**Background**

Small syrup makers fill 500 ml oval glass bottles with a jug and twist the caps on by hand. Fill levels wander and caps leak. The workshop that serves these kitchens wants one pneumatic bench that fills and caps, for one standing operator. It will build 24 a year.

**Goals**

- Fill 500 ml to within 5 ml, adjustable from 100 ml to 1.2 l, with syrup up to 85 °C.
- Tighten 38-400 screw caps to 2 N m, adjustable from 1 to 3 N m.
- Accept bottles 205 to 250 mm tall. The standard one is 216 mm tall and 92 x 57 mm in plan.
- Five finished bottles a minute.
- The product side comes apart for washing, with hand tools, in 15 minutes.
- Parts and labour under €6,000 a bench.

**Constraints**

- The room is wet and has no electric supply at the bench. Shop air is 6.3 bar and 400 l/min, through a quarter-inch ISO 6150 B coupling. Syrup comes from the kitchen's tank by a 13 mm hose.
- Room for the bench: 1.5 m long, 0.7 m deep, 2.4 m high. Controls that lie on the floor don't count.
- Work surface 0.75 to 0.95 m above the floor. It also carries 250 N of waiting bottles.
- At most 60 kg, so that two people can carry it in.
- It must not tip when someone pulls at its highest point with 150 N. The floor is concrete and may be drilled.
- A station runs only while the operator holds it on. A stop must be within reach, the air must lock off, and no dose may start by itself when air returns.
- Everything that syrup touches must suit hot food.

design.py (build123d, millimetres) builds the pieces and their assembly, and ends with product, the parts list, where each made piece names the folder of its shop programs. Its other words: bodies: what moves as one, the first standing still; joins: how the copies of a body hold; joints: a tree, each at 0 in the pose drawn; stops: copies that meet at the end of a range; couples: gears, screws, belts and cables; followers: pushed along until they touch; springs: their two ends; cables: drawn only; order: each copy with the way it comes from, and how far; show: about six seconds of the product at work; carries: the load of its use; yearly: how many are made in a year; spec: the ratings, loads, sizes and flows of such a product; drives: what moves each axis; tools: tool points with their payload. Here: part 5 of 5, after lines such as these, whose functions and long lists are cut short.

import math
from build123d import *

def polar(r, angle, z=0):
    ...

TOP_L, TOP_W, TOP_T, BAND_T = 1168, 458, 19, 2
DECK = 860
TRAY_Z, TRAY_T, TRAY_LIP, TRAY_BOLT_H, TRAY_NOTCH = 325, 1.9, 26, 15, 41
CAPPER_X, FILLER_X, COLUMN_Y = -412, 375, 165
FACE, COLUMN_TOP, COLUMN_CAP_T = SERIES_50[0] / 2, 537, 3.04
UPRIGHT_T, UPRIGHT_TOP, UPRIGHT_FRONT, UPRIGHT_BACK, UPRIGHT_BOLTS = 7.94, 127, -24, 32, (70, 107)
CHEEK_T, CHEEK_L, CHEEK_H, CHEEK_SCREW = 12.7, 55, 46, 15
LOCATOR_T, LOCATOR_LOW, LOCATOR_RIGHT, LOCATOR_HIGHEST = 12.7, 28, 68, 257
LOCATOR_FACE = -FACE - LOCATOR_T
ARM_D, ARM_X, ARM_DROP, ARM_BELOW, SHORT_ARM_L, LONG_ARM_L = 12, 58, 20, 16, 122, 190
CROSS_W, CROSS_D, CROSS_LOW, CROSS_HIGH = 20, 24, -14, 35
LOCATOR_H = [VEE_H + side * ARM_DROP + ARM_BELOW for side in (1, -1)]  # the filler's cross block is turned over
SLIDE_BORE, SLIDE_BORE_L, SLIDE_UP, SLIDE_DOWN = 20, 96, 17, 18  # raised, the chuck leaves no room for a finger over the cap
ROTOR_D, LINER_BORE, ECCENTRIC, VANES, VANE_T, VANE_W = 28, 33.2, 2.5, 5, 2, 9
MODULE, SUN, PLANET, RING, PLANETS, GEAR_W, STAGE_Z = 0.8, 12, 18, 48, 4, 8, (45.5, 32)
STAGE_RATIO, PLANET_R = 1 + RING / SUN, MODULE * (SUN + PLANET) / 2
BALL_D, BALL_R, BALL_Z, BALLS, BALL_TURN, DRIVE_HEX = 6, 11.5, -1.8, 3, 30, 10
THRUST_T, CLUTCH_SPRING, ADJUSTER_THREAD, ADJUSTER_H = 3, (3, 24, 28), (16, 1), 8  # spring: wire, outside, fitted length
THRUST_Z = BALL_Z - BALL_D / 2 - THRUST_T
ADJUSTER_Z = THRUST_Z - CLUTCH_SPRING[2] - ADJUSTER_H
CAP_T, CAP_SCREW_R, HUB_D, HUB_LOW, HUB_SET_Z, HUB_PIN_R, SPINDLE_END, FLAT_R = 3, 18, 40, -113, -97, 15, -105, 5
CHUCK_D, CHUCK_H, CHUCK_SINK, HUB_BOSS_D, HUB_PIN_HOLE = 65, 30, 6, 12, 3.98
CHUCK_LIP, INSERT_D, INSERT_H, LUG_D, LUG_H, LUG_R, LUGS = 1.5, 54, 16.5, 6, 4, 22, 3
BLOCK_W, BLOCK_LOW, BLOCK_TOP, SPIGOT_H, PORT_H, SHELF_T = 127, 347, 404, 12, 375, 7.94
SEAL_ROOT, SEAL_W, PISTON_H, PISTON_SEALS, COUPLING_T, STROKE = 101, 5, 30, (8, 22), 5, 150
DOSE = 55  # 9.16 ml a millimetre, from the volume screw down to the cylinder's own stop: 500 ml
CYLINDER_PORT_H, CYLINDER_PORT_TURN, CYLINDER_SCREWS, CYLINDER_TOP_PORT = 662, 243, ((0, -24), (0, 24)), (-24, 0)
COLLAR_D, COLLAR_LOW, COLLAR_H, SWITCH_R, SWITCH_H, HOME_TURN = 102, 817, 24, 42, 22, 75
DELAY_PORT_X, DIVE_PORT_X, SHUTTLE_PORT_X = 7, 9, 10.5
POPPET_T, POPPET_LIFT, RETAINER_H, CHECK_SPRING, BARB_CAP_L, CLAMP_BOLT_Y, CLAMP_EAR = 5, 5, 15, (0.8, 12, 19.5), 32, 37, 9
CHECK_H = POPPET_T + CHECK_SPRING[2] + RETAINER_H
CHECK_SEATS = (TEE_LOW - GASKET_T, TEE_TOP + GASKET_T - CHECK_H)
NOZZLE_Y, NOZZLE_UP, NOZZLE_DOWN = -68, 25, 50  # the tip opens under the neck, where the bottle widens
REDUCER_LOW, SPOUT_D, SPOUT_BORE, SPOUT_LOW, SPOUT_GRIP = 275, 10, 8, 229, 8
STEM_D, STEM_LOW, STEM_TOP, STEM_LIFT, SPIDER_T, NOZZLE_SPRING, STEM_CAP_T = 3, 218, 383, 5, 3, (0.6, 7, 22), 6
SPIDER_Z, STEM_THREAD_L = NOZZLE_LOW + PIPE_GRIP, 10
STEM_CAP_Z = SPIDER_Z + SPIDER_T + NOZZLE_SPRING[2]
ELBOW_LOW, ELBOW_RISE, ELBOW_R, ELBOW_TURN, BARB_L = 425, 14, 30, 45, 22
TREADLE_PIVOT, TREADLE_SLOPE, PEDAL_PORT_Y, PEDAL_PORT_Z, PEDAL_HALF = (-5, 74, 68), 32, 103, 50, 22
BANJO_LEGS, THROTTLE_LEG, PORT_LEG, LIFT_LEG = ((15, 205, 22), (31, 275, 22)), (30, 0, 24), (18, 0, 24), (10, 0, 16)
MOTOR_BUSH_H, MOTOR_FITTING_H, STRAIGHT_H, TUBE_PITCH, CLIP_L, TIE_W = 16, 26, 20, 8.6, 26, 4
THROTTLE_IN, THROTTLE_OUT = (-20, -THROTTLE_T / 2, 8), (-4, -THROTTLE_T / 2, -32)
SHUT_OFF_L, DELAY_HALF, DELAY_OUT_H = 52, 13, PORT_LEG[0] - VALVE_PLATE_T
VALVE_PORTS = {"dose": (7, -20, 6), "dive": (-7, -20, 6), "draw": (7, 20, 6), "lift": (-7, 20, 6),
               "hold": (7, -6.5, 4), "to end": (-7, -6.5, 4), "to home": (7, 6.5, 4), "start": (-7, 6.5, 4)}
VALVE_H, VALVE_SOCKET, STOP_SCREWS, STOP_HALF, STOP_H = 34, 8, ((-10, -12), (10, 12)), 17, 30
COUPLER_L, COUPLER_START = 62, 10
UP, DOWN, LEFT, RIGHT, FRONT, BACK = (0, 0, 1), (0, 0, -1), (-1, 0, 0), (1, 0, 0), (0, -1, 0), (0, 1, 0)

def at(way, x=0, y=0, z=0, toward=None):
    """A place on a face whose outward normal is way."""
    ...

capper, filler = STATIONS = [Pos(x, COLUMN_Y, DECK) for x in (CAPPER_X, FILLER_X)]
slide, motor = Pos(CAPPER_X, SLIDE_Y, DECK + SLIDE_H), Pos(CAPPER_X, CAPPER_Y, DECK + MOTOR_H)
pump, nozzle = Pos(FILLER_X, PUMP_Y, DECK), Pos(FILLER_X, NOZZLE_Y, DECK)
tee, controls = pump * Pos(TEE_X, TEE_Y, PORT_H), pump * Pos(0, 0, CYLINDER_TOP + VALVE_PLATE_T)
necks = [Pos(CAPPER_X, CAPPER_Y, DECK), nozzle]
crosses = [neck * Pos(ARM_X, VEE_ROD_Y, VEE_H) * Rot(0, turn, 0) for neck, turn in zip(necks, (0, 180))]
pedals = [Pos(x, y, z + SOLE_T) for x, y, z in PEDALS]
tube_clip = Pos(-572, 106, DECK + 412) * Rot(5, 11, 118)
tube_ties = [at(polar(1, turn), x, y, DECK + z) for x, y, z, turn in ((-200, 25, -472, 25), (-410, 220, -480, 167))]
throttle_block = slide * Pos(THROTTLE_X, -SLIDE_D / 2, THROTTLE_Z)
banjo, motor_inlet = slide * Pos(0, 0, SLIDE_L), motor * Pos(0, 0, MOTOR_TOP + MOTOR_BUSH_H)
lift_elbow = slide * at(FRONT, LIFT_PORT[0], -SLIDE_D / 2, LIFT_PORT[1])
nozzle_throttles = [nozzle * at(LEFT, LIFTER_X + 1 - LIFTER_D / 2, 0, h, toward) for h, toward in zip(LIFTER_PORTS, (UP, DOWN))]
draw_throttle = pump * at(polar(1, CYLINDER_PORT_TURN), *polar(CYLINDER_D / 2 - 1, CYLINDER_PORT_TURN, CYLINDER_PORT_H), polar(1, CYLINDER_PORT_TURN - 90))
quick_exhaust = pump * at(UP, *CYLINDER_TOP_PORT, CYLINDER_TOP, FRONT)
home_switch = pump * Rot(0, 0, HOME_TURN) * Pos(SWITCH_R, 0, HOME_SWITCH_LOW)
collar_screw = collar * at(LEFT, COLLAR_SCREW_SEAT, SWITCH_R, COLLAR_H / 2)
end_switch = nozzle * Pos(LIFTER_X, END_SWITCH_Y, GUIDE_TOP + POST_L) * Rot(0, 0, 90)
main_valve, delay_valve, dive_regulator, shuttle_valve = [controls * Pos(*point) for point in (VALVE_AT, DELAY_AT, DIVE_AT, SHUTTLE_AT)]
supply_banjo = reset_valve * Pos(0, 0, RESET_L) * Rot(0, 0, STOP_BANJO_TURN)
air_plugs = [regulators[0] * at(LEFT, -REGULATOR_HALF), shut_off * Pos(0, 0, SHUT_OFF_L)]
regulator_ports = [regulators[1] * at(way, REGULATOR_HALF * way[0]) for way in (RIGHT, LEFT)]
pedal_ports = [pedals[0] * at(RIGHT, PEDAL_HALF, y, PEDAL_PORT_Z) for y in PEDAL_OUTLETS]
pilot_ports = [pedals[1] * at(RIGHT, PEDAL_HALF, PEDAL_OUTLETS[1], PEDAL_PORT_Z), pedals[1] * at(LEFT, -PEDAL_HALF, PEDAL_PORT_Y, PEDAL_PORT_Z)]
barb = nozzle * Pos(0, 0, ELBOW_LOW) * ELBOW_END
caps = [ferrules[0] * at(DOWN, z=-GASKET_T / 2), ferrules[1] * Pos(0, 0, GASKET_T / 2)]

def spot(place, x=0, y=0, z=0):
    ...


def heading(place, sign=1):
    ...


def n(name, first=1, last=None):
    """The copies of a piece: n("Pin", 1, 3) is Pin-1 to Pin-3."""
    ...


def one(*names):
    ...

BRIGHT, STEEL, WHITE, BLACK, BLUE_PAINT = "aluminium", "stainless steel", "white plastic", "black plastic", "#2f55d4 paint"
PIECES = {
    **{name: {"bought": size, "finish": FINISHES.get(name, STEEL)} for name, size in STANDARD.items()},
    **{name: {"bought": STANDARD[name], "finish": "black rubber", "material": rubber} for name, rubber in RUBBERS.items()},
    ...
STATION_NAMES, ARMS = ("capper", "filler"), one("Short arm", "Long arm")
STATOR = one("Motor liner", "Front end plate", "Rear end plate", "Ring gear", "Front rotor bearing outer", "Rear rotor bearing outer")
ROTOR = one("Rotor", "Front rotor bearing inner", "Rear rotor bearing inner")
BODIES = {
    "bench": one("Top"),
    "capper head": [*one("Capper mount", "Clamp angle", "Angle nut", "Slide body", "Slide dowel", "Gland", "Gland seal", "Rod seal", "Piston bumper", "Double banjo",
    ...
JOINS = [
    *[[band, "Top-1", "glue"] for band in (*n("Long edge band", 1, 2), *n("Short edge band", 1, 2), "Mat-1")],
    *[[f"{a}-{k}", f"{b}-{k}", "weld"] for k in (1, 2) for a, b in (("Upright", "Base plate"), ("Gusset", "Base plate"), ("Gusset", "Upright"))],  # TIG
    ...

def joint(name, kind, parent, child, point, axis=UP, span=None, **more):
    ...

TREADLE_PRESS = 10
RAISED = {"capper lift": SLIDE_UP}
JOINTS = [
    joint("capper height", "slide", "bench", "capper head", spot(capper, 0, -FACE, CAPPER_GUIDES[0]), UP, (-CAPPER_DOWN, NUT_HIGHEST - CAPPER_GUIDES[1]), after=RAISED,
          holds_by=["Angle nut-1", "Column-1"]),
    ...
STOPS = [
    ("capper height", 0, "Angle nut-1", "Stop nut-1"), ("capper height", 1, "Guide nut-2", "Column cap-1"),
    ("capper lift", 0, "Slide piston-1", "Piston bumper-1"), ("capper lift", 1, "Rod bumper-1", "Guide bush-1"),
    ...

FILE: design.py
for k, (name, station, height, arm_l) in enumerate(zip(STATION_NAMES, STATIONS, LOCATOR_H, (SHORT_ARM_L, LONG_ARM_L)), 1):
    room = COLUMN_Y + LOCATOR_FACE - spot(crosses[k - 1])[1] - CROSS_D / 2
    JOINTS += [
        joint(f"{name} locator height", "slide", "bench", f"{name} locator", spot(station, 0, -FACE, height), UP, (UPRIGHT_TOP + CHEEK_H / 2 - height, LOCATOR_HIGHEST - height),
              after=({**RAISED, "capper height": LOCATOR_HIGHEST - height}, {"nozzle lift": NOZZLE_UP})[k - 1], holds_by=[f"Knob nut-{k}", f"Column-{k}"]),
        joint(f"{name} locator reach", "slide", f"{name} locator", f"{name} vee", spot(crosses[k - 1], z=ARM_DROP), BACK, (room + CROSS_D - arm_l, room),
              after=(RAISED, {"nozzle lift": NOZZLE_UP})[k - 1], holds_by=[f"Wing knob-{k}", ARMS[k - 1]]),
        # The foot presses the treadle, and the valve's own spring returns it
        joint(f"{name} pedal", "hinge", "bench", f"{name} treadle", spot(pedals[k - 1], *TREADLE_PIVOT), RIGHT, (0, TREADLE_PRESS), holds_by="hand"),
        joint(f"{name} bottle", "slide", "bench", ("full bottle", "empty bottle")[k - 1], spot(necks[k - 1]), FRONT, (0, 110), loose=True,
              after=(RAISED, {"nozzle lift": NOZZLE_UP})[k - 1]),
    ]
    STOPS += [(f"{name} locator height", 0, f"Clamp cheek-{k}", f"Upright-{k}"), (f"{name} locator height", 1, f"Knob nut-{k}", f"Stop nut-{k + 2}"),
              (f"{name} locator reach", 0, f"Cross block-{k}", f"Arm washer-{k}"), (f"{name} locator reach", 1, f"Cross block-{k}", f"Locator plate-{k}"),
              (f"{name} pedal", 1, f"Treadle-{k}", f"Pedal base-{k}")]
RANGES = {j["name"]: j.get("range") for j in JOINTS}
PLANET_SPIN = -SUN / PLANET * (STAGE_RATIO - 1)  # turns on its pin for one turn of its carrier
COUPLES = [
    {"follows": "first carrier", "drive": "spindle", "ratio": STAGE_RATIO, "between": ["First carrier-1", "Output carrier-1"], "unit": True},
    {"follows": "rotor", "drive": "first carrier", "ratio": STAGE_RATIO, "between": ["Rotor-1", "First carrier-1"], "unit": True},
    *[{"follows": f"planet {PLANETS * stage + k}", "drive": carrier, "ratio": PLANET_SPIN, "between": [f"Planet-{PLANETS * stage + k}", "Ring gear-1"], "unit": True}
      for stage, carrier in enumerate(("first carrier", "spindle")) for k in range(1, PLANETS + 1)],
]


# ---- Order of assembly
def put(way, travel, *copies):
    return {"put": [copy for item in copies for copy in ([item] if isinstance(item, str) else item)], "from": [round(v, 3) for v in way], "travel": travel}


def begin(*copies):
    return {"put": put(UP, 0, *copies)["put"]}


def each(name, ways, travel, first=1):
    return [put(way, travel, f"{name}-{k}") for k, way in enumerate(ways, first)]


def group(name, *steps):
    return {"group": name, "steps": list(steps)}


SIDES = (LEFT, RIGHT)
BENCH_STEPS = [
    begin(n("Front leg", 1, 2), n("Rear leg", 1, 2)),
    *each("Long rail", (FRONT, BACK), 60), *each("Short rail", SIDES, 60), *each("Rail screw", (*SIDES, *SIDES, FRONT, FRONT, BACK, BACK), 70),
    put(UP, 560, n("Tray nut", 1, 4)), put(UP, 560, "Tray-1"), *each("Tray screw", SIDES * 2, 20),
    group("top rail", begin("Long rail-3"), *each("Rail nut", SIDES, 260)), put(UP, 60, "@top rail"), *each("Rail screw", SIDES, 70, 9),
    *[step for k in range(1, 5) for step in (group(f"foot {k}", begin(f"Foot-{k}"), put(UP, 40, f"Foot nut-{k}"), put(UP, 40, f"Leg cap-{k}")), put(DOWN, 40, f"@foot {k}"))],
    group("top", begin("Top-1"), *each("Short edge band", SIDES, 20), *each("Long edge band", (FRONT, BACK), 20), put(UP, 20, "Mat-1"),
          put(UP, 20, n("Bottle rail", 1, 2)), put(DOWN, 20, n("Bottle rail washer", 1, 4)), put(DOWN, 40, n("Bottle rail screw", 1, 4)),
          put(DOWN, 20, "Stop hanger-1"), put(UP, 40, n("Top screw", 5, 6))),
    put(UP, 40, "@top"), put(UP, 40, n("Top screw", 1, 4)),
]
for k, slot_nuts in ((1, ["Knob nut-1", "Stop nut-3", "Stop nut-1"]), (2, ["Knob nut-2", "Stop nut-4", "Stop nut-2", "Knob nut-3"])):
    BENCH_STEPS += [
        group(f"column foot {k}", begin(f"Base plate-{k}"), put(UP, 30, f"Upright-{k}"), put(RIGHT, 70, f"Gusset-{k}")), put(UP, 40, f"@column foot {k}"),
        put(UP, 10, f"Rail washer-{k}"), put(UP, 60, f"Rail bolt-{k}"), put(DOWN, 50, f"Backing plate-{k}"), put(UP, 60, f"Base bolt-{k}"), put(DOWN, 30, f"Base bolt nut-{k}"),
        put(UP, 140, f"Column-{k}"), put(DOWN, 80, f"Column bolt-{k}"),
        *[put(UP, 500, nut) for nut in (*n("Upright nut", 2 * k - 1, 2 * k), *slot_nuts, f"Locator nut-{k}")],
        put(RIGHT, 70, n("Upright bolt", 2 * k - 1, 2 * k)), put(RIGHT, 30, f"Stop screw-{k}", f"Stop screw-{k + 2}"),
        group(f"locator {k}", begin(f"Locator plate-{k}"), put(BACK, 20, f"Clamp cheek-{k}"), put(FRONT, 40, n("Cheek screw", 2 * k - 1, 2 * k)), put(FRONT, 20, ARMS[k - 1]),
              put(BACK, 80, f"Arm screw-{k}")),
        put(RIGHT, 120, f"@locator {k}"), put(FRONT, 35, f"Locator screw-{k}"), put(RIGHT, 60, f"Star knob-{k}"),
        group(f"vee {k}", begin(f"Vee-{k}"), put(RIGHT, 70, f"Vee rod-{k}"), put(BACK, 30, f"Vee screw-{k}"), put(RIGHT, 120, f"Cross block-{k}"),
              put((DOWN, UP)[k - 1], 20, f"Cross screw-{k}"), put((UP, DOWN)[k - 1], 20, f"Wing knob-{k}")),
        put(FRONT, 200, f"@vee {k}"), put(FRONT, 20, f"Arm washer-{k}"), put(FRONT, 20, f"Arm end screw-{k}"),
    ]
CAPPER_STEPS = [
    begin("Capper mount-1"), put(FRONT, 30, "Slide dowel-1"), put(BACK, 20, "Clamp angle-1"), put(FRONT, 40, n("Angle screw", 1, 2)), put(RIGHT, 20, n("Lock screw", 1, 2)),
    put(FRONT, 50, n("Guide screw", 1, 2)), put(BACK, 20, n("Guide nut", 1, 2)), put(RIGHT, 60, n("Angle bolt", 1, 2)), put(LEFT, 20, "Angle nut-1"),
    group("gland", begin("Gland-1"), put(UP, 20, "Gland seal-1"), put(DOWN, 20, "Rod seal-1")),
    group("slide piston", begin("Slide rod-1"), put(UP, 20, "Slide piston-1"), put(UP, 30, "Slide piston screw-1"), put(DOWN, 100, "Wear band-1"), put(UP, 20, "Slide seal-1")),
    group("slide", begin("Slide body-1"), put(DOWN, 30, n("Guide bush", 1, 2)), put(UP, 80, n("Guide bush", 3, 4)), put(DOWN, 80, "@slide piston"),
          put(DOWN, 80, "Piston bumper-1"), put(DOWN, 80, "@gland"), put(UP, 230, n("Guide rod", 1, 2)), put(DOWN, 30, n("Rod bumper", 1, 2)), put(DOWN, 20, "Motor plate-1"),
          put(DOWN, 40, n("Rod screw", 1, 3)), put(UP, 20, "Motor pin-1"), put(UP, 50, "Double banjo-1")),
    put(FRONT, 60, "@slide"), put(FRONT, 70, n("Slide screw", 1, 4)), put(FRONT, 30, "Lift elbow-1", "Throttle block-1"), put(FRONT, 30, n("Throttle screw", 1, 2)),
    group("air motor", begin(STATOR, ROTOR, n("Vane", 1, VANES), n("Planet", 1, 2 * PLANETS), one("First carrier", "Output carrier")), put(DOWN, 70, "Gear housing-1"),
          put(UP, 100, "Motor housing-1"), put(UP, 20, "Motor bush-1"), put(UP, 20, "Motor connector-1"), put(FRONT, 20, "Motor silencer-1"), put(BACK, 20, "Liner screw-1"),
          put(DOWN, 70, one("Spindle bearing inner", "Spindle bearing outer")), put(DOWN, 60, "Clutch driver-1")),
    put(UP, 300, "@air motor"),
    group("clutch", begin("Spindle-1"), put(DOWN, 110, "Thrust ring-1"), put(DOWN, 110, "Clutch spring-1"), put(DOWN, 90, "Adjuster-1"), put(BACK, 20, "Adjuster screw-1"),
          put(UP, 20, n("Clutch ball", 1, BALLS))),
    put(DOWN, 60, "@clutch"), put(DOWN, 100, "Nose-1"), put(BACK, 20, "Window plug-1"), put(DOWN, 40, "Spindle bearing inner-2", "Spindle bearing outer-2"), put(DOWN, 30, "Bearing cap-1"),
    put(DOWN, 40, n("Bearing cap screw", 1, 3)), group("hub", begin("Drive hub-1"), put(DOWN, 20, n("Chuck pin", 1, 2))), put(DOWN, 40, "@hub"),
    *each("Hub screw", (RIGHT, FRONT), 30), put(DOWN, 20, "Chuck-1"), put(DOWN, 30, "Chuck washer-1"), put(DOWN, 60, "Chuck screw-1"), put(DOWN, 30, "Chuck insert-1"),
]
FILLER_STEPS = [
    *each("Guide nut", (UP, UP), 200, 3), put(UP, 20, "Column cap-2"), put(UP, 40, "Column cap bolt-2"),
    group("cradle", begin("Filler mount-1"), put(DOWN, 20, "Pump shelf-1"),
          put(DOWN, 30, n("Shelf screw", 1, 2)), put(RIGHT, 20, "Brace-1"), put(RIGHT, 30, n("Brace screw", 1, 2), "Brace foot screw-1")),
    put(FRONT, 80, "@cradle"), put(RIGHT, 60, "Clamp cheek-3"), put(FRONT, 150, n("Guide screw", 3, 4), n("Mount cheek screw", 1, 2)), put(RIGHT, 60, "Star knob-3"),
    group("pump bottom", begin("Bottom block-1"), put(UP, 20, "Barrel seal-1"), put(LEFT, 30, "Pump elbow-1")), put(UP, 210, "@pump bottom"),
    put(UP, 230, n("Tie rod", 1, 4)), put(DOWN, 20, n("Tie nut", 1, 4)), put(UP, 260, "Barrel-1"),
    group("piston", begin("Piston-1"), *each("Piston seal", (DOWN, UP), 20)), group("piston bolt", begin("Piston bolt-1"), put(DOWN, 20, "Bolt seal-1")),

    group("collar", begin("Switch collar-1"), put(heading(collar_screw), 50, "Collar screw-1"), put(DOWN, 30, "Switch post-1"), put(DOWN, 20, "Home switch-1"),
          put(DOWN, 40, "Switch screw-1")),
    group("pump drive", begin(one("Dosing cylinder", "Dosing rod", "Volume screw")), put(DOWN, 200, "Lid-1"), put(DOWN, 200, "Nose nut-1"), put(DOWN, 20, "Coupling-1"),
          put(DOWN, 40, "@piston"), put(DOWN, 70, "@piston bolt"), put(polar(1, CYLINDER_PORT_TURN), 60, "Dosing throttle-1"),
          *[put(UP, 100, copy) for copy in one("Volume seal", "Jam nut")]),
    put(UP, 250, "@pump drive"), put(UP, 20, n("Tie washer", 1, 4)), put(UP, 20, n("Wing nut", 1, 4)), put(UP, 300, "@collar"),
    group("filler regulator", begin("Regulator-2", "Regulator knob-2"), *each("Connector", SIDES, 20, 3), put(FRONT, 20, one("Small gauge", "Small gauge dial"))),
    group("controls", begin("Valve plate-1"), put(UP, 90, "@filler regulator"), put(UP, 50, one("Main valve", "Delay valve", "Dive regulator", "Shuttle valve")),
          put(DOWN, 80, n("Panel screw", 1, 10))),
    put(UP, 160, "@controls"), put(UP, 60, n("Valve plate screw", 1, 2)), put(UP, 60, "Quick exhaust-1"), put(UP, 30, "Volume knob-1"),
    put(BACK, 30, "Pipe stay-1"), put(BACK, 30, n("Stay screw", 1, 2)),
    group("valve tee", begin("Valve tee-1"), put(FRONT, 30, "Branch pipe-1"),
          *[put(DOWN, 50, f"{name}-1") for name in ("Retainer", "Check spring", "Poppet", "Gasket", "Barb cap")],
          *[put(UP, 50, f"{name}-2") for name in ("Poppet", "Check spring", "Retainer", "Gasket", "Barb cap")],
          *each("Clamp half", (RIGHT, LEFT) * 2, 40), put(LEFT, 40, n("Clamp bolt", 1, 4)), put(RIGHT, 30, n("Clamp bolt nut", 1, 4))),
    put(BACK, 100, "@valve tee"), put(UP, 30, "Hose end-2"), put(UP, 30, "Hose clamp-2"),
    group("tip", begin("Stem-1"), put(UP, 170, "Tip-1"), put(UP, 170, "Tip seal-1")),
    group("spout", begin("Reducer-1"), put(DOWN, 20, "Spout-1"), put(UP, 30, "Reducer seal-1"), put(DOWN, 170, "@tip"),
          *[put(UP, 50, copy) for copy in one("Spider", "Nozzle spring", "Stem cap", "Stem nut")]),
    group("nozzle", begin("Nozzle body-1"), put(LEFT, 20, n("Nozzle stud", 1, 2)), put(DOWN, 70, "@spout"), put(UP, 30, "Nipple-1"), put(UP, 30, "Nozzle elbow-1"),
          *[put(heading(barb), 30, copy) for copy in one("Hose barb", "Hose end", "Hose clamp")]),
    group("nozzle guide", begin("Guide block-1"), put(UP, 30, "Switch post-2"), put(UP, 120, one("Nozzle cylinder", "Nozzle rod")), put(BACK, 30, "End switch-1"),
          put(UP, 140, "Switch screw-2"), put(DOWN, 130, "Slider nut-1"), put(DOWN, 110, "Slider-1"), put(RIGHT, 40, "@nozzle"),
          put(LEFT, 50, n("Stud screw", 1, 2)), put(LEFT, 20, "Guide cover-1"), put(LEFT, 30, n("Cover screw", 1, 6), n("Nozzle throttle", 1, 2))),
    put(FRONT, 80, "@nozzle guide"), put(LEFT, 80, n("Cover bolt", 1, 2)),
]
PEDAL_PARTS = ("Pedal base", "Pedal sole", "Pedal valve", "Treadle", "Pedal silencer")
LAST_STEPS = [
    put(UP, 20, "Column cap-1"), put(UP, 40, "Column cap bolt-1"),
    group("air inlet", begin("Stop plate-1"), put(FRONT, 20, one("Stop valve", "Stop button")), put(BACK, 20, n("Panel screw", 11, 12)), put(UP, 20, "Reset valve-1"), put(UP, 20, "Double banjo-2"),
          put(DOWN, 20, "Shut off valve-1"), put(DOWN, 20, "Air plug-2")),
    put(FRONT, 40, "@air inlet"), put(FRONT, 20, n("Stop plate screw", 1, 2)),
    group("capper pedal", begin(one(*PEDAL_PARTS)), put(RIGHT, 30, n("Connector", 1, 2)), put(LEFT, 30, "Air nipple-1"),
          put(LEFT, 30, one("Regulator", "Regulator knob")), put(LEFT, 20, "Air plug-1"), put(LEFT, 40, "Coupler-1"), put(FRONT, 30, one("Gauge", "Gauge dial"))),
    group("filler pedal", begin([f"{name}-2" for name in PEDAL_PARTS], "Pedal hood-1"), *each("Pilot connector", (RIGHT, LEFT), 30), put(RIGHT, 30, "Port plug-1")),
    *[{"put": [f"@{name} pedal"], "path": [[0, 0, 60], [0, -400, 0]]} for name in STATION_NAMES],
    put(LEFT, 30, "Tube clip-1"), put(UP, 30, n("Tube tie", 1, 2)), put(FRONT, 200, "Open bottle-1"),
]
# The capper is built on the table and lowered down its column onto a sample bottle, which sets its height.
SETTING_STEPS = [group("full bottle", begin("Capped bottle-1"), put(UP, 40, "Bottle cap-1")), put(FRONT, 200, "@full bottle"), group("capper", *CAPPER_STEPS), put(UP, 380, "@capper")]


# ---- Air lines and the product hose
def socket(place, length, inward=False):
    """The end of a tube in the mouth of a fitting: its point and the way the tube runs."""
    mouth_place = place * Pos(0, 0, length)
    return spot(mouth_place), heading(mouth_place, -1 if inward else 1)


def leg(place, outlet, inward=False):
    height, turn, length = outlet
    return socket(place * at(polar(1, turn), z=height), length, inward)


def line(d, finish, *runs):
    """runs: (body, points...); a point is (x, y, z) or a socket."""
    stops = [(body, *(point if len(point) == 2 else (list(point), None))) for body, *points in runs for point in points]
    through = []
    for k, (body, point, way) in enumerate(stops):
        here, before, after = Vector(*point), Vector(*stops[max(k - 1, 0)][1]), Vector(*stops[min(k + 1, len(stops) - 1)][1])
        way = way or sum(((b - a).normalized() for a, b in ((before, here), (here, after)) if (b - a).length > 0), Vector()).normalized()
        through.append([body, [round(v, 1) for v in point], [round(v, 3) for v in way]])
    return {"d": d, "finish": finish, "through": through}


def within(place, *points, shift=(0, 0, 0)):
    return [spot(place * Pos(*shift), *point) for point in points]


def valve(name, inward=False):
    return socket(main_valve * at(DOWN, *VALVE_PORTS[name][:2]), VALVE_SOCKET, inward)


def switch(place, upper, inward=False):
    return socket(place * at(RIGHT, 7, 0, SWITCH_H - 5.5 if upper else 5.5), 5, inward)


def clipped(clip, side, length):
    return [socket(clip * Pos(side * TUBE_PITCH / 2, 0, 0), end * length / 2) for end in (-1, 1)]


def tray_run(side, lift):
    first, second = [clipped(tie, side, TIE_W) for tie in tube_ties]
    return [*first, *within(deck, *TRAY_RUN, shift=(0, 0, lift)), *second, *within(deck, HOSE_RUN[0], shift=(0, 0, lift))]


def under(place, x, inward=False):
    return socket(place * at(DOWN, x), VALVE_SOCKET, inward)


def loom(x, y, first=0, last=None):
    return within(pump, *LOOM[first:last], shift=(x, y, 0))


RED, BLUE, deck = "#c8234a plastic", "#2f55d4 plastic", Pos(0, 0, DECK)
LOOM = ((-90, -12, 900), (-107, -12, 840), (-113, -12, 775), (-109, -14, 705), (-97, -18, 630), (-90, -22, 590))
TRAY_RUN = ((-110, 95, -452), (-160, 165, -466), (-270, 185, -478))
HOSE_RUN = ((-553, 250, -461), (-625, 243, -408), (-660, 215, -290), (-650, 180, -158), (-620, 140, 0), (-597, 125, 188))
PILOT_RUN = ((470, -100, -850), (500, 120, -854), (530, 235, -790), (548, 244, -600), (552, 240, -250), (545, 238, -110), (450, 238, -45), (372, 238, 10), (362, 212, 130),
             (360, 205, 330))
CAPPER_FEED = ((-95, -246, -46), (-180, -195, -50), (-290, -135, -46), (-450, -120, -45), (-560, -120, -62), (-620, -125, -140), (-635, -135, -260), (-640, -140, -410), (-660, -110, -610), (-665, -50, -630), (-640, -15, -520), (-590, -15, -481))
FILLER_FEED = ((-28, -180, -50), (-8, -60, -34), (62, 50, -30), (150, 90, -30), (260, 100, -34),
               (320, 150, -62), (345, 209, -75), (358, 243, -30), (360, 238, 20), (352, 212, 130), (351, 205, 330))
# Supply: filtered shop air, 6.3 bar and 400 l/min, by the user's hose to the coupling plug at mid-bench; then the lockable shut-off,
#   the stop valve, the reset valve, and a banjo with an 8 mm line to each station's regulator. Stop and shut-off each vent all four drives, back through the regulators.
#   The reset valve shuts whenever its air goes, and only a push by hand opens it again.
# Capper: regulator, foot valve (hold to run).
#   Pedal down: blue 8 mm line to the banjo, which feeds the slide's cap end and, by the clear line, the motor.
#   The running motor leaves 5.1 bar there, and the chuck presses with 160 N. The two rails hold the bottle until the clutch slips.
#   Pedal up: red 8 mm line to the throttle block and on to the slide's rod end; the motor stops.
# Filler, 5 bar: regulator, 5/2 main valve with spring return (hold to run).
#   Pilot air comes from "to home" through the home switch, or from "hold" once the valve is over; the shuttle valve joins the two, and the pedal passes them to "start".
#   So a dose starts only with the barrel full, a foot left on the pedal gives no second one, and the foot lifted ends it.
#   "dive" pushes the nozzle down through a regulator set to 1.8 bar. Only with the nozzle right down does the end switch pilot the delay valve,
#   which lets "dose" through 0.25 s later. The piston runs to the cylinder's own stop. The product sees 1.45 bar, and the tip opens at 0.5.
#   "draw" and "lift" take them up. The dual controller in the rod end sets both speeds of the piston, and the nozzle has two exhaust throttles.
#   The quick exhaust empties the cap end's 0.6 l as soon as pedal or supply is lost: the syrup stops in about 0.2 s.
#   After a stop the spring has put the main valve back, so the air that the reset valve lets in first lifts the nozzle and draws.
#   A foot still on the pedal then starts a dose once the barrel is full.
# There is no electric supply, board, brake or encoder.
CABLES = [
    line(8, BLACK, ("bench", leg(supply_banjo, BANJO_LEGS[1]), *within(deck, *CAPPER_FEED), socket(air_plugs[0], COUPLER_L, True))),
    line(8, BLACK, ("bench", leg(supply_banjo, BANJO_LEGS[0]), *within(deck, *FILLER_FEED)),
         ("filler head", *within(pump, (-24, 152, 600), (-25, 150, 800), (-10, 150, 950), (50, 140, 990), (100, 105, 982)), socket(regulator_ports[1], STRAIGHT_H, True))),
    line(8, RED, ("bench", socket(pedal_ports[0], STRAIGHT_H), *tray_run(-1, 0), *within(deck, *HOSE_RUN[1:]), *clipped(tube_clip, -1, CLIP_L)),
         ("capper head", *within(deck, (-530, 86, 499)), socket(throttle_block * at(LEFT, *THROTTLE_IN), 0, True))),
    line(8, BLUE, ("bench", socket(pedal_ports[1], STRAIGHT_H), *tray_run(1, TUBE_PITCH), *within(deck, *HOSE_RUN[1:], shift=(-4, 7.5, 0)), *clipped(tube_clip, 1, CLIP_L)),
         ("capper head", *within(deck, (-533, 96, 503), (-485, 72, 560)), leg(banjo, BANJO_LEGS[0], True))),
    line(6, RED, ("capper head", socket(throttle_block * at(DOWN, *THROTTLE_OUT), 0), leg(lift_elbow, LIFT_LEG, True))),
    line(8, "clear", ("capper head", leg(banjo, BANJO_LEGS[1])), ("capper carriage", *within(motor, (0, 25, 238)), socket(motor_inlet, MOTOR_FITTING_H, True))),
    line(19, "clear", ("nozzle", socket(barb, BARB_L), *within(pump, (85, -80, 550))),
         ("filler head", *within(pump, (60, 70, 590), (-55, 135, 575)), socket(caps[1], BARB_CAP_L, True))),  # product hose
    line(24, BLACK, ("filler head", *within(pump, (-88, -12, 928), *LOOM[1:]))),  # corrugated loom
    line(6, RED, ("filler head", valve("dive"), *within(pump, (-95, -56, 928)), under(dive_regulator, -DIVE_PORT_X, True))),
    line(6, RED, ("filler head", under(dive_regulator, DIVE_PORT_X), *within(pump, (-88, -45, 900)), *loom(-5, 5, 1),
                  *within(pump, (-80, -50, 540), (-85, -95, 535)), leg(nozzle_throttles[1], THROTTLE_LEG, True))),
    line(6, BLUE, ("filler head", valve("lift"), *loom(-5, -5), *within(pump, (-92, -55, 562), (-94, -95, 560)), leg(nozzle_throttles[0], THROTTLE_LEG, True))),
    line(6, BLACK, ("filler head", valve("draw"), *loom(5, -5, 0, 4), leg(draw_throttle, PORT_LEG, True))),
    line(6, RED, ("filler head", valve("dose"), *within(pump, (-50, -55, 920)), under(delay_valve, DELAY_PORT_X, True))),
    line(6, RED, ("filler head", socket(delay_valve * at(BACK, 0, DELAY_HALF, DELAY_OUT_H), VALVE_SOCKET), leg(quick_exhaust, PORT_LEG, True))),
    line(8, BLUE, ("filler head", socket(regulator_ports[0], STRAIGHT_H), *within(controls, (-62, 68, 35), (-80, 38, 78)), socket(main_valve * at(UP, 0, 20, VALVE_H), VALVE_SOCKET, True))),
    line(4, BLACK, ("filler head", valve("to end"), *loom(6, 3), *within(pump, (-76, -40, 555), (-54, -62, 532)), switch(end_switch, True, True))),
    line(4, BLACK, ("filler head", switch(end_switch, False), *within(pump, (-56, -62, 521), (-80, -36, 550)), *loom(3, 7)[:0:-1], *within(pump, (-80, -35, 900), (-45, -66, 915)),
                    under(delay_valve, -DELAY_PORT_X, True))),
    line(4, BLACK, ("filler head", valve("hold"), *within(pump, (-76, 14, 915)), under(shuttle_valve, SHUTTLE_PORT_X, True))),
    line(4, RED, ("filler head", valve("to home"), *within(pump, (-70, 30, 895), (-20, 90, 850))), ("switch collar", switch(home_switch, True, True))),
    line(4, RED, ("switch collar", switch(home_switch, False)), ("filler head", *within(pump, (0, 105, 790), (-70, 75, 860)), under(shuttle_valve, -SHUTTLE_PORT_X, True))),
    line(4, BLUE, ("filler head", under(shuttle_valve, 0), *within(pump, (-70, 70, 885), (-18, 112, 750), (-8, 150, 600))),
         ("bench", *within(deck, *PILOT_RUN[::-1], shift=(5, 0, 0)), *within(pedals[1], (20, 195, 8), (-65, 150, 30)), socket(pilot_ports[1], STRAIGHT_H, True))),
    line(4, RED, ("bench", socket(pilot_ports[0], STRAIGHT_H), *within(deck, *PILOT_RUN)),
         ("filler head", *within(pump, (-16, 150, 600), (-25, 105, 760), (-60, 45, 885)), valve("start", True))),
]

product = {
    "name": "Pneumatic bottle filling and capping bench",
    "yearly": 24,
    "pieces": PIECES,
    "bodies": BODIES,
    "joins": JOINS,
    "joints": JOINTS,
    "stops": [{"joint": name, "at": RANGES[name][end], "between": [a, b]} for name, end, a, b in STOPS],
    "couples": COUPLES,
    "followers": [*[{"joint": f"vane {k}", "between": [f"Vane-{k}", "Motor liner-1"], "toward": 1} for k in range(1, VANES + 1)],
                  {"joint": "clutch balls", "between": ["Clutch ball-1", "Clutch driver-1"], "toward": -1}],
    "springs": [
        *[{"copy": f"Check spring-{k}", "from": [f"{side} poppet", spot(tee, z=z + POPPET_T)], "to": ["filler head", spot(tee, z=z + CHECK_H - RETAINER_H)]}
          for k, (side, z) in enumerate(zip(("inlet", "outlet"), CHECK_SEATS), 1)],
        {"copy": "Clutch spring-1", "from": ["adjuster", spot(motor, z=ADJUSTER_Z + ADJUSTER_H)], "to": ["clutch balls", spot(motor, z=THRUST_Z)]},
        {"copy": "Nozzle spring-1", "from": ["nozzle", spot(nozzle, z=SPIDER_Z + SPIDER_T)], "to": ["stem", spot(nozzle, z=STEM_CAP_Z)]},
    ],
    "drives": [
        {"joint": "capper lift", "by": one("Slide body", "Slide piston"), "rated": 148, "peak": 198, "speed": 100, "brake": False},  # 20 mm bore at 6.3 bar, up and down
        # 130 W from 350 l/min at 500 rpm free is 10 N m at stall, and 8 at 5.1 bar; the clutch passes 1 to 3 N m of it
        {"joint": "spindle", "by": one("Motor liner", "Rotor"), "rated": 4, "peak": 8, "speed": 3000, "brake": False},
        {"joint": "dose", "by": one("Dosing cylinder", "Dosing rod"), "rated": 1200, "peak": 1400, "speed": 25, "brake": False},  # 63 mm bore at 5 bar; 230 ml/s of hot syrup
        {"joint": "nozzle lift", "by": one("Nozzle cylinder", "Nozzle rod"), "rated": 145, "peak": 345, "speed": 100, "brake": False},  # 32 mm bore: 1.8 bar down, 5 up
    ],
    "tools": [{"on": "Chuck-1", "at": spot(motor, z=HUB_LOW - CHUCK_H), "payload_kg": 0.05}, {"on": "Spout-1", "at": spot(nozzle, z=SPOUT_LOW), "payload_kg": 0.2}],
    "cables": CABLES,
    "order": BENCH_STEPS + SETTING_STEPS + FILLER_STEPS + LAST_STEPS,
    "show": [
        {"move": {"capper lift": SLIDE_UP, "nozzle lift": NOZZLE_UP}, "seconds": 0.6},
        {"move": {"dose": DOSE, "inlet valve": POPPET_LIFT}, "seconds": 1},
        {"move": {"inlet valve": 0, "filler pedal": TREADLE_PRESS, "nozzle lift": -NOZZLE_DOWN}, "seconds": 0.6},
        {"move": {"dose": 0, "outlet valve": POPPET_LIFT, "shut-off": STEM_LIFT}, "seconds": 1.4},
        {"move": {"outlet valve": 0, "shut-off": 0, "filler pedal": 0, "nozzle lift": NOZZLE_UP, "capper pedal": TREADLE_PRESS, "capper lift": 0}, "seconds": 0.6},
        {"move": {"spindle": -720}, "seconds": 0.9, "steady": True},
        {"move": {"spindle": -960, "clutch": 240}, "seconds": 0.3, "steady": True},
        {"move": {"capper pedal": 0, "capper lift": SLIDE_UP}, "seconds": 0.6},
    ],
    "carries": [{"on": ["Top-1"], "newtons": 250}],
    "spec": {
        "grams": 47300,
        "size": [TOP_L + 2 * TRAY_T, None, None],
        "work": [
            {"drive": "dose", "by": "fluid", "out": "dose", "travel": STROKE, "newtons": 1000, "rated": 1200},
            {"drive": "nozzle lift", "by": "fluid", "out": "nozzle lift", "travel": NOZZLE_UP + NOZZLE_DOWN, "newtons": 30, "rated": 145},
            {"drive": "capper lift", "by": "fluid", "out": "capper lift", "travel": SLIDE_UP + SLIDE_DOWN, "newtons": 100, "rated": 148},
        ],
        "loads": [
            {"in": "Barrel-1", "bar": 2}, {"in": "Slide body-1", "bar": 6.3}, {"in": "Motor housing-1", "bar": 6.3}, {"joint": "spindle", "newton_metres": 3},
            {"on": "Chuck-1", "newtons": 200, "way": list(UP), "at": spot(motor, z=HUB_LOW - CHUCK_H + CHUCK_LIP + INSERT_H)},
        ],
        "flows": [
            {"of": "syrup", "bar": 1, "in": spot(caps[0], z=BARB_CAP_L - 3), "out": spot(pump, z=PORT_H), "open": {"inlet valve": POPPET_LIFT}, "shut": {"inlet valve": 0}, "bore": 8},
            {"of": "syrup", "bar": 2, "in": spot(pump, z=PORT_H), "out": spot(caps[1], z=BARB_CAP_L - 3), "open": {"outlet valve": POPPET_LIFT}, "shut": {"outlet valve": 0}, "bore": 8},
            {"of": "syrup", "bar": 2, "in": spot(barb, z=BARB_L - 3), "out": spot(nozzle, 0, 7, SPOUT_LOW - 2), "open": {"shut-off": STEM_LIFT}, "shut": {"shut-off": 0}, "bore": 5},
        ],
        "mates": [["Bottom block-1", "G1/2"], ["Slide body-1", "G1/4"], ["Motor housing-1", "G1/4"]],
    },
}
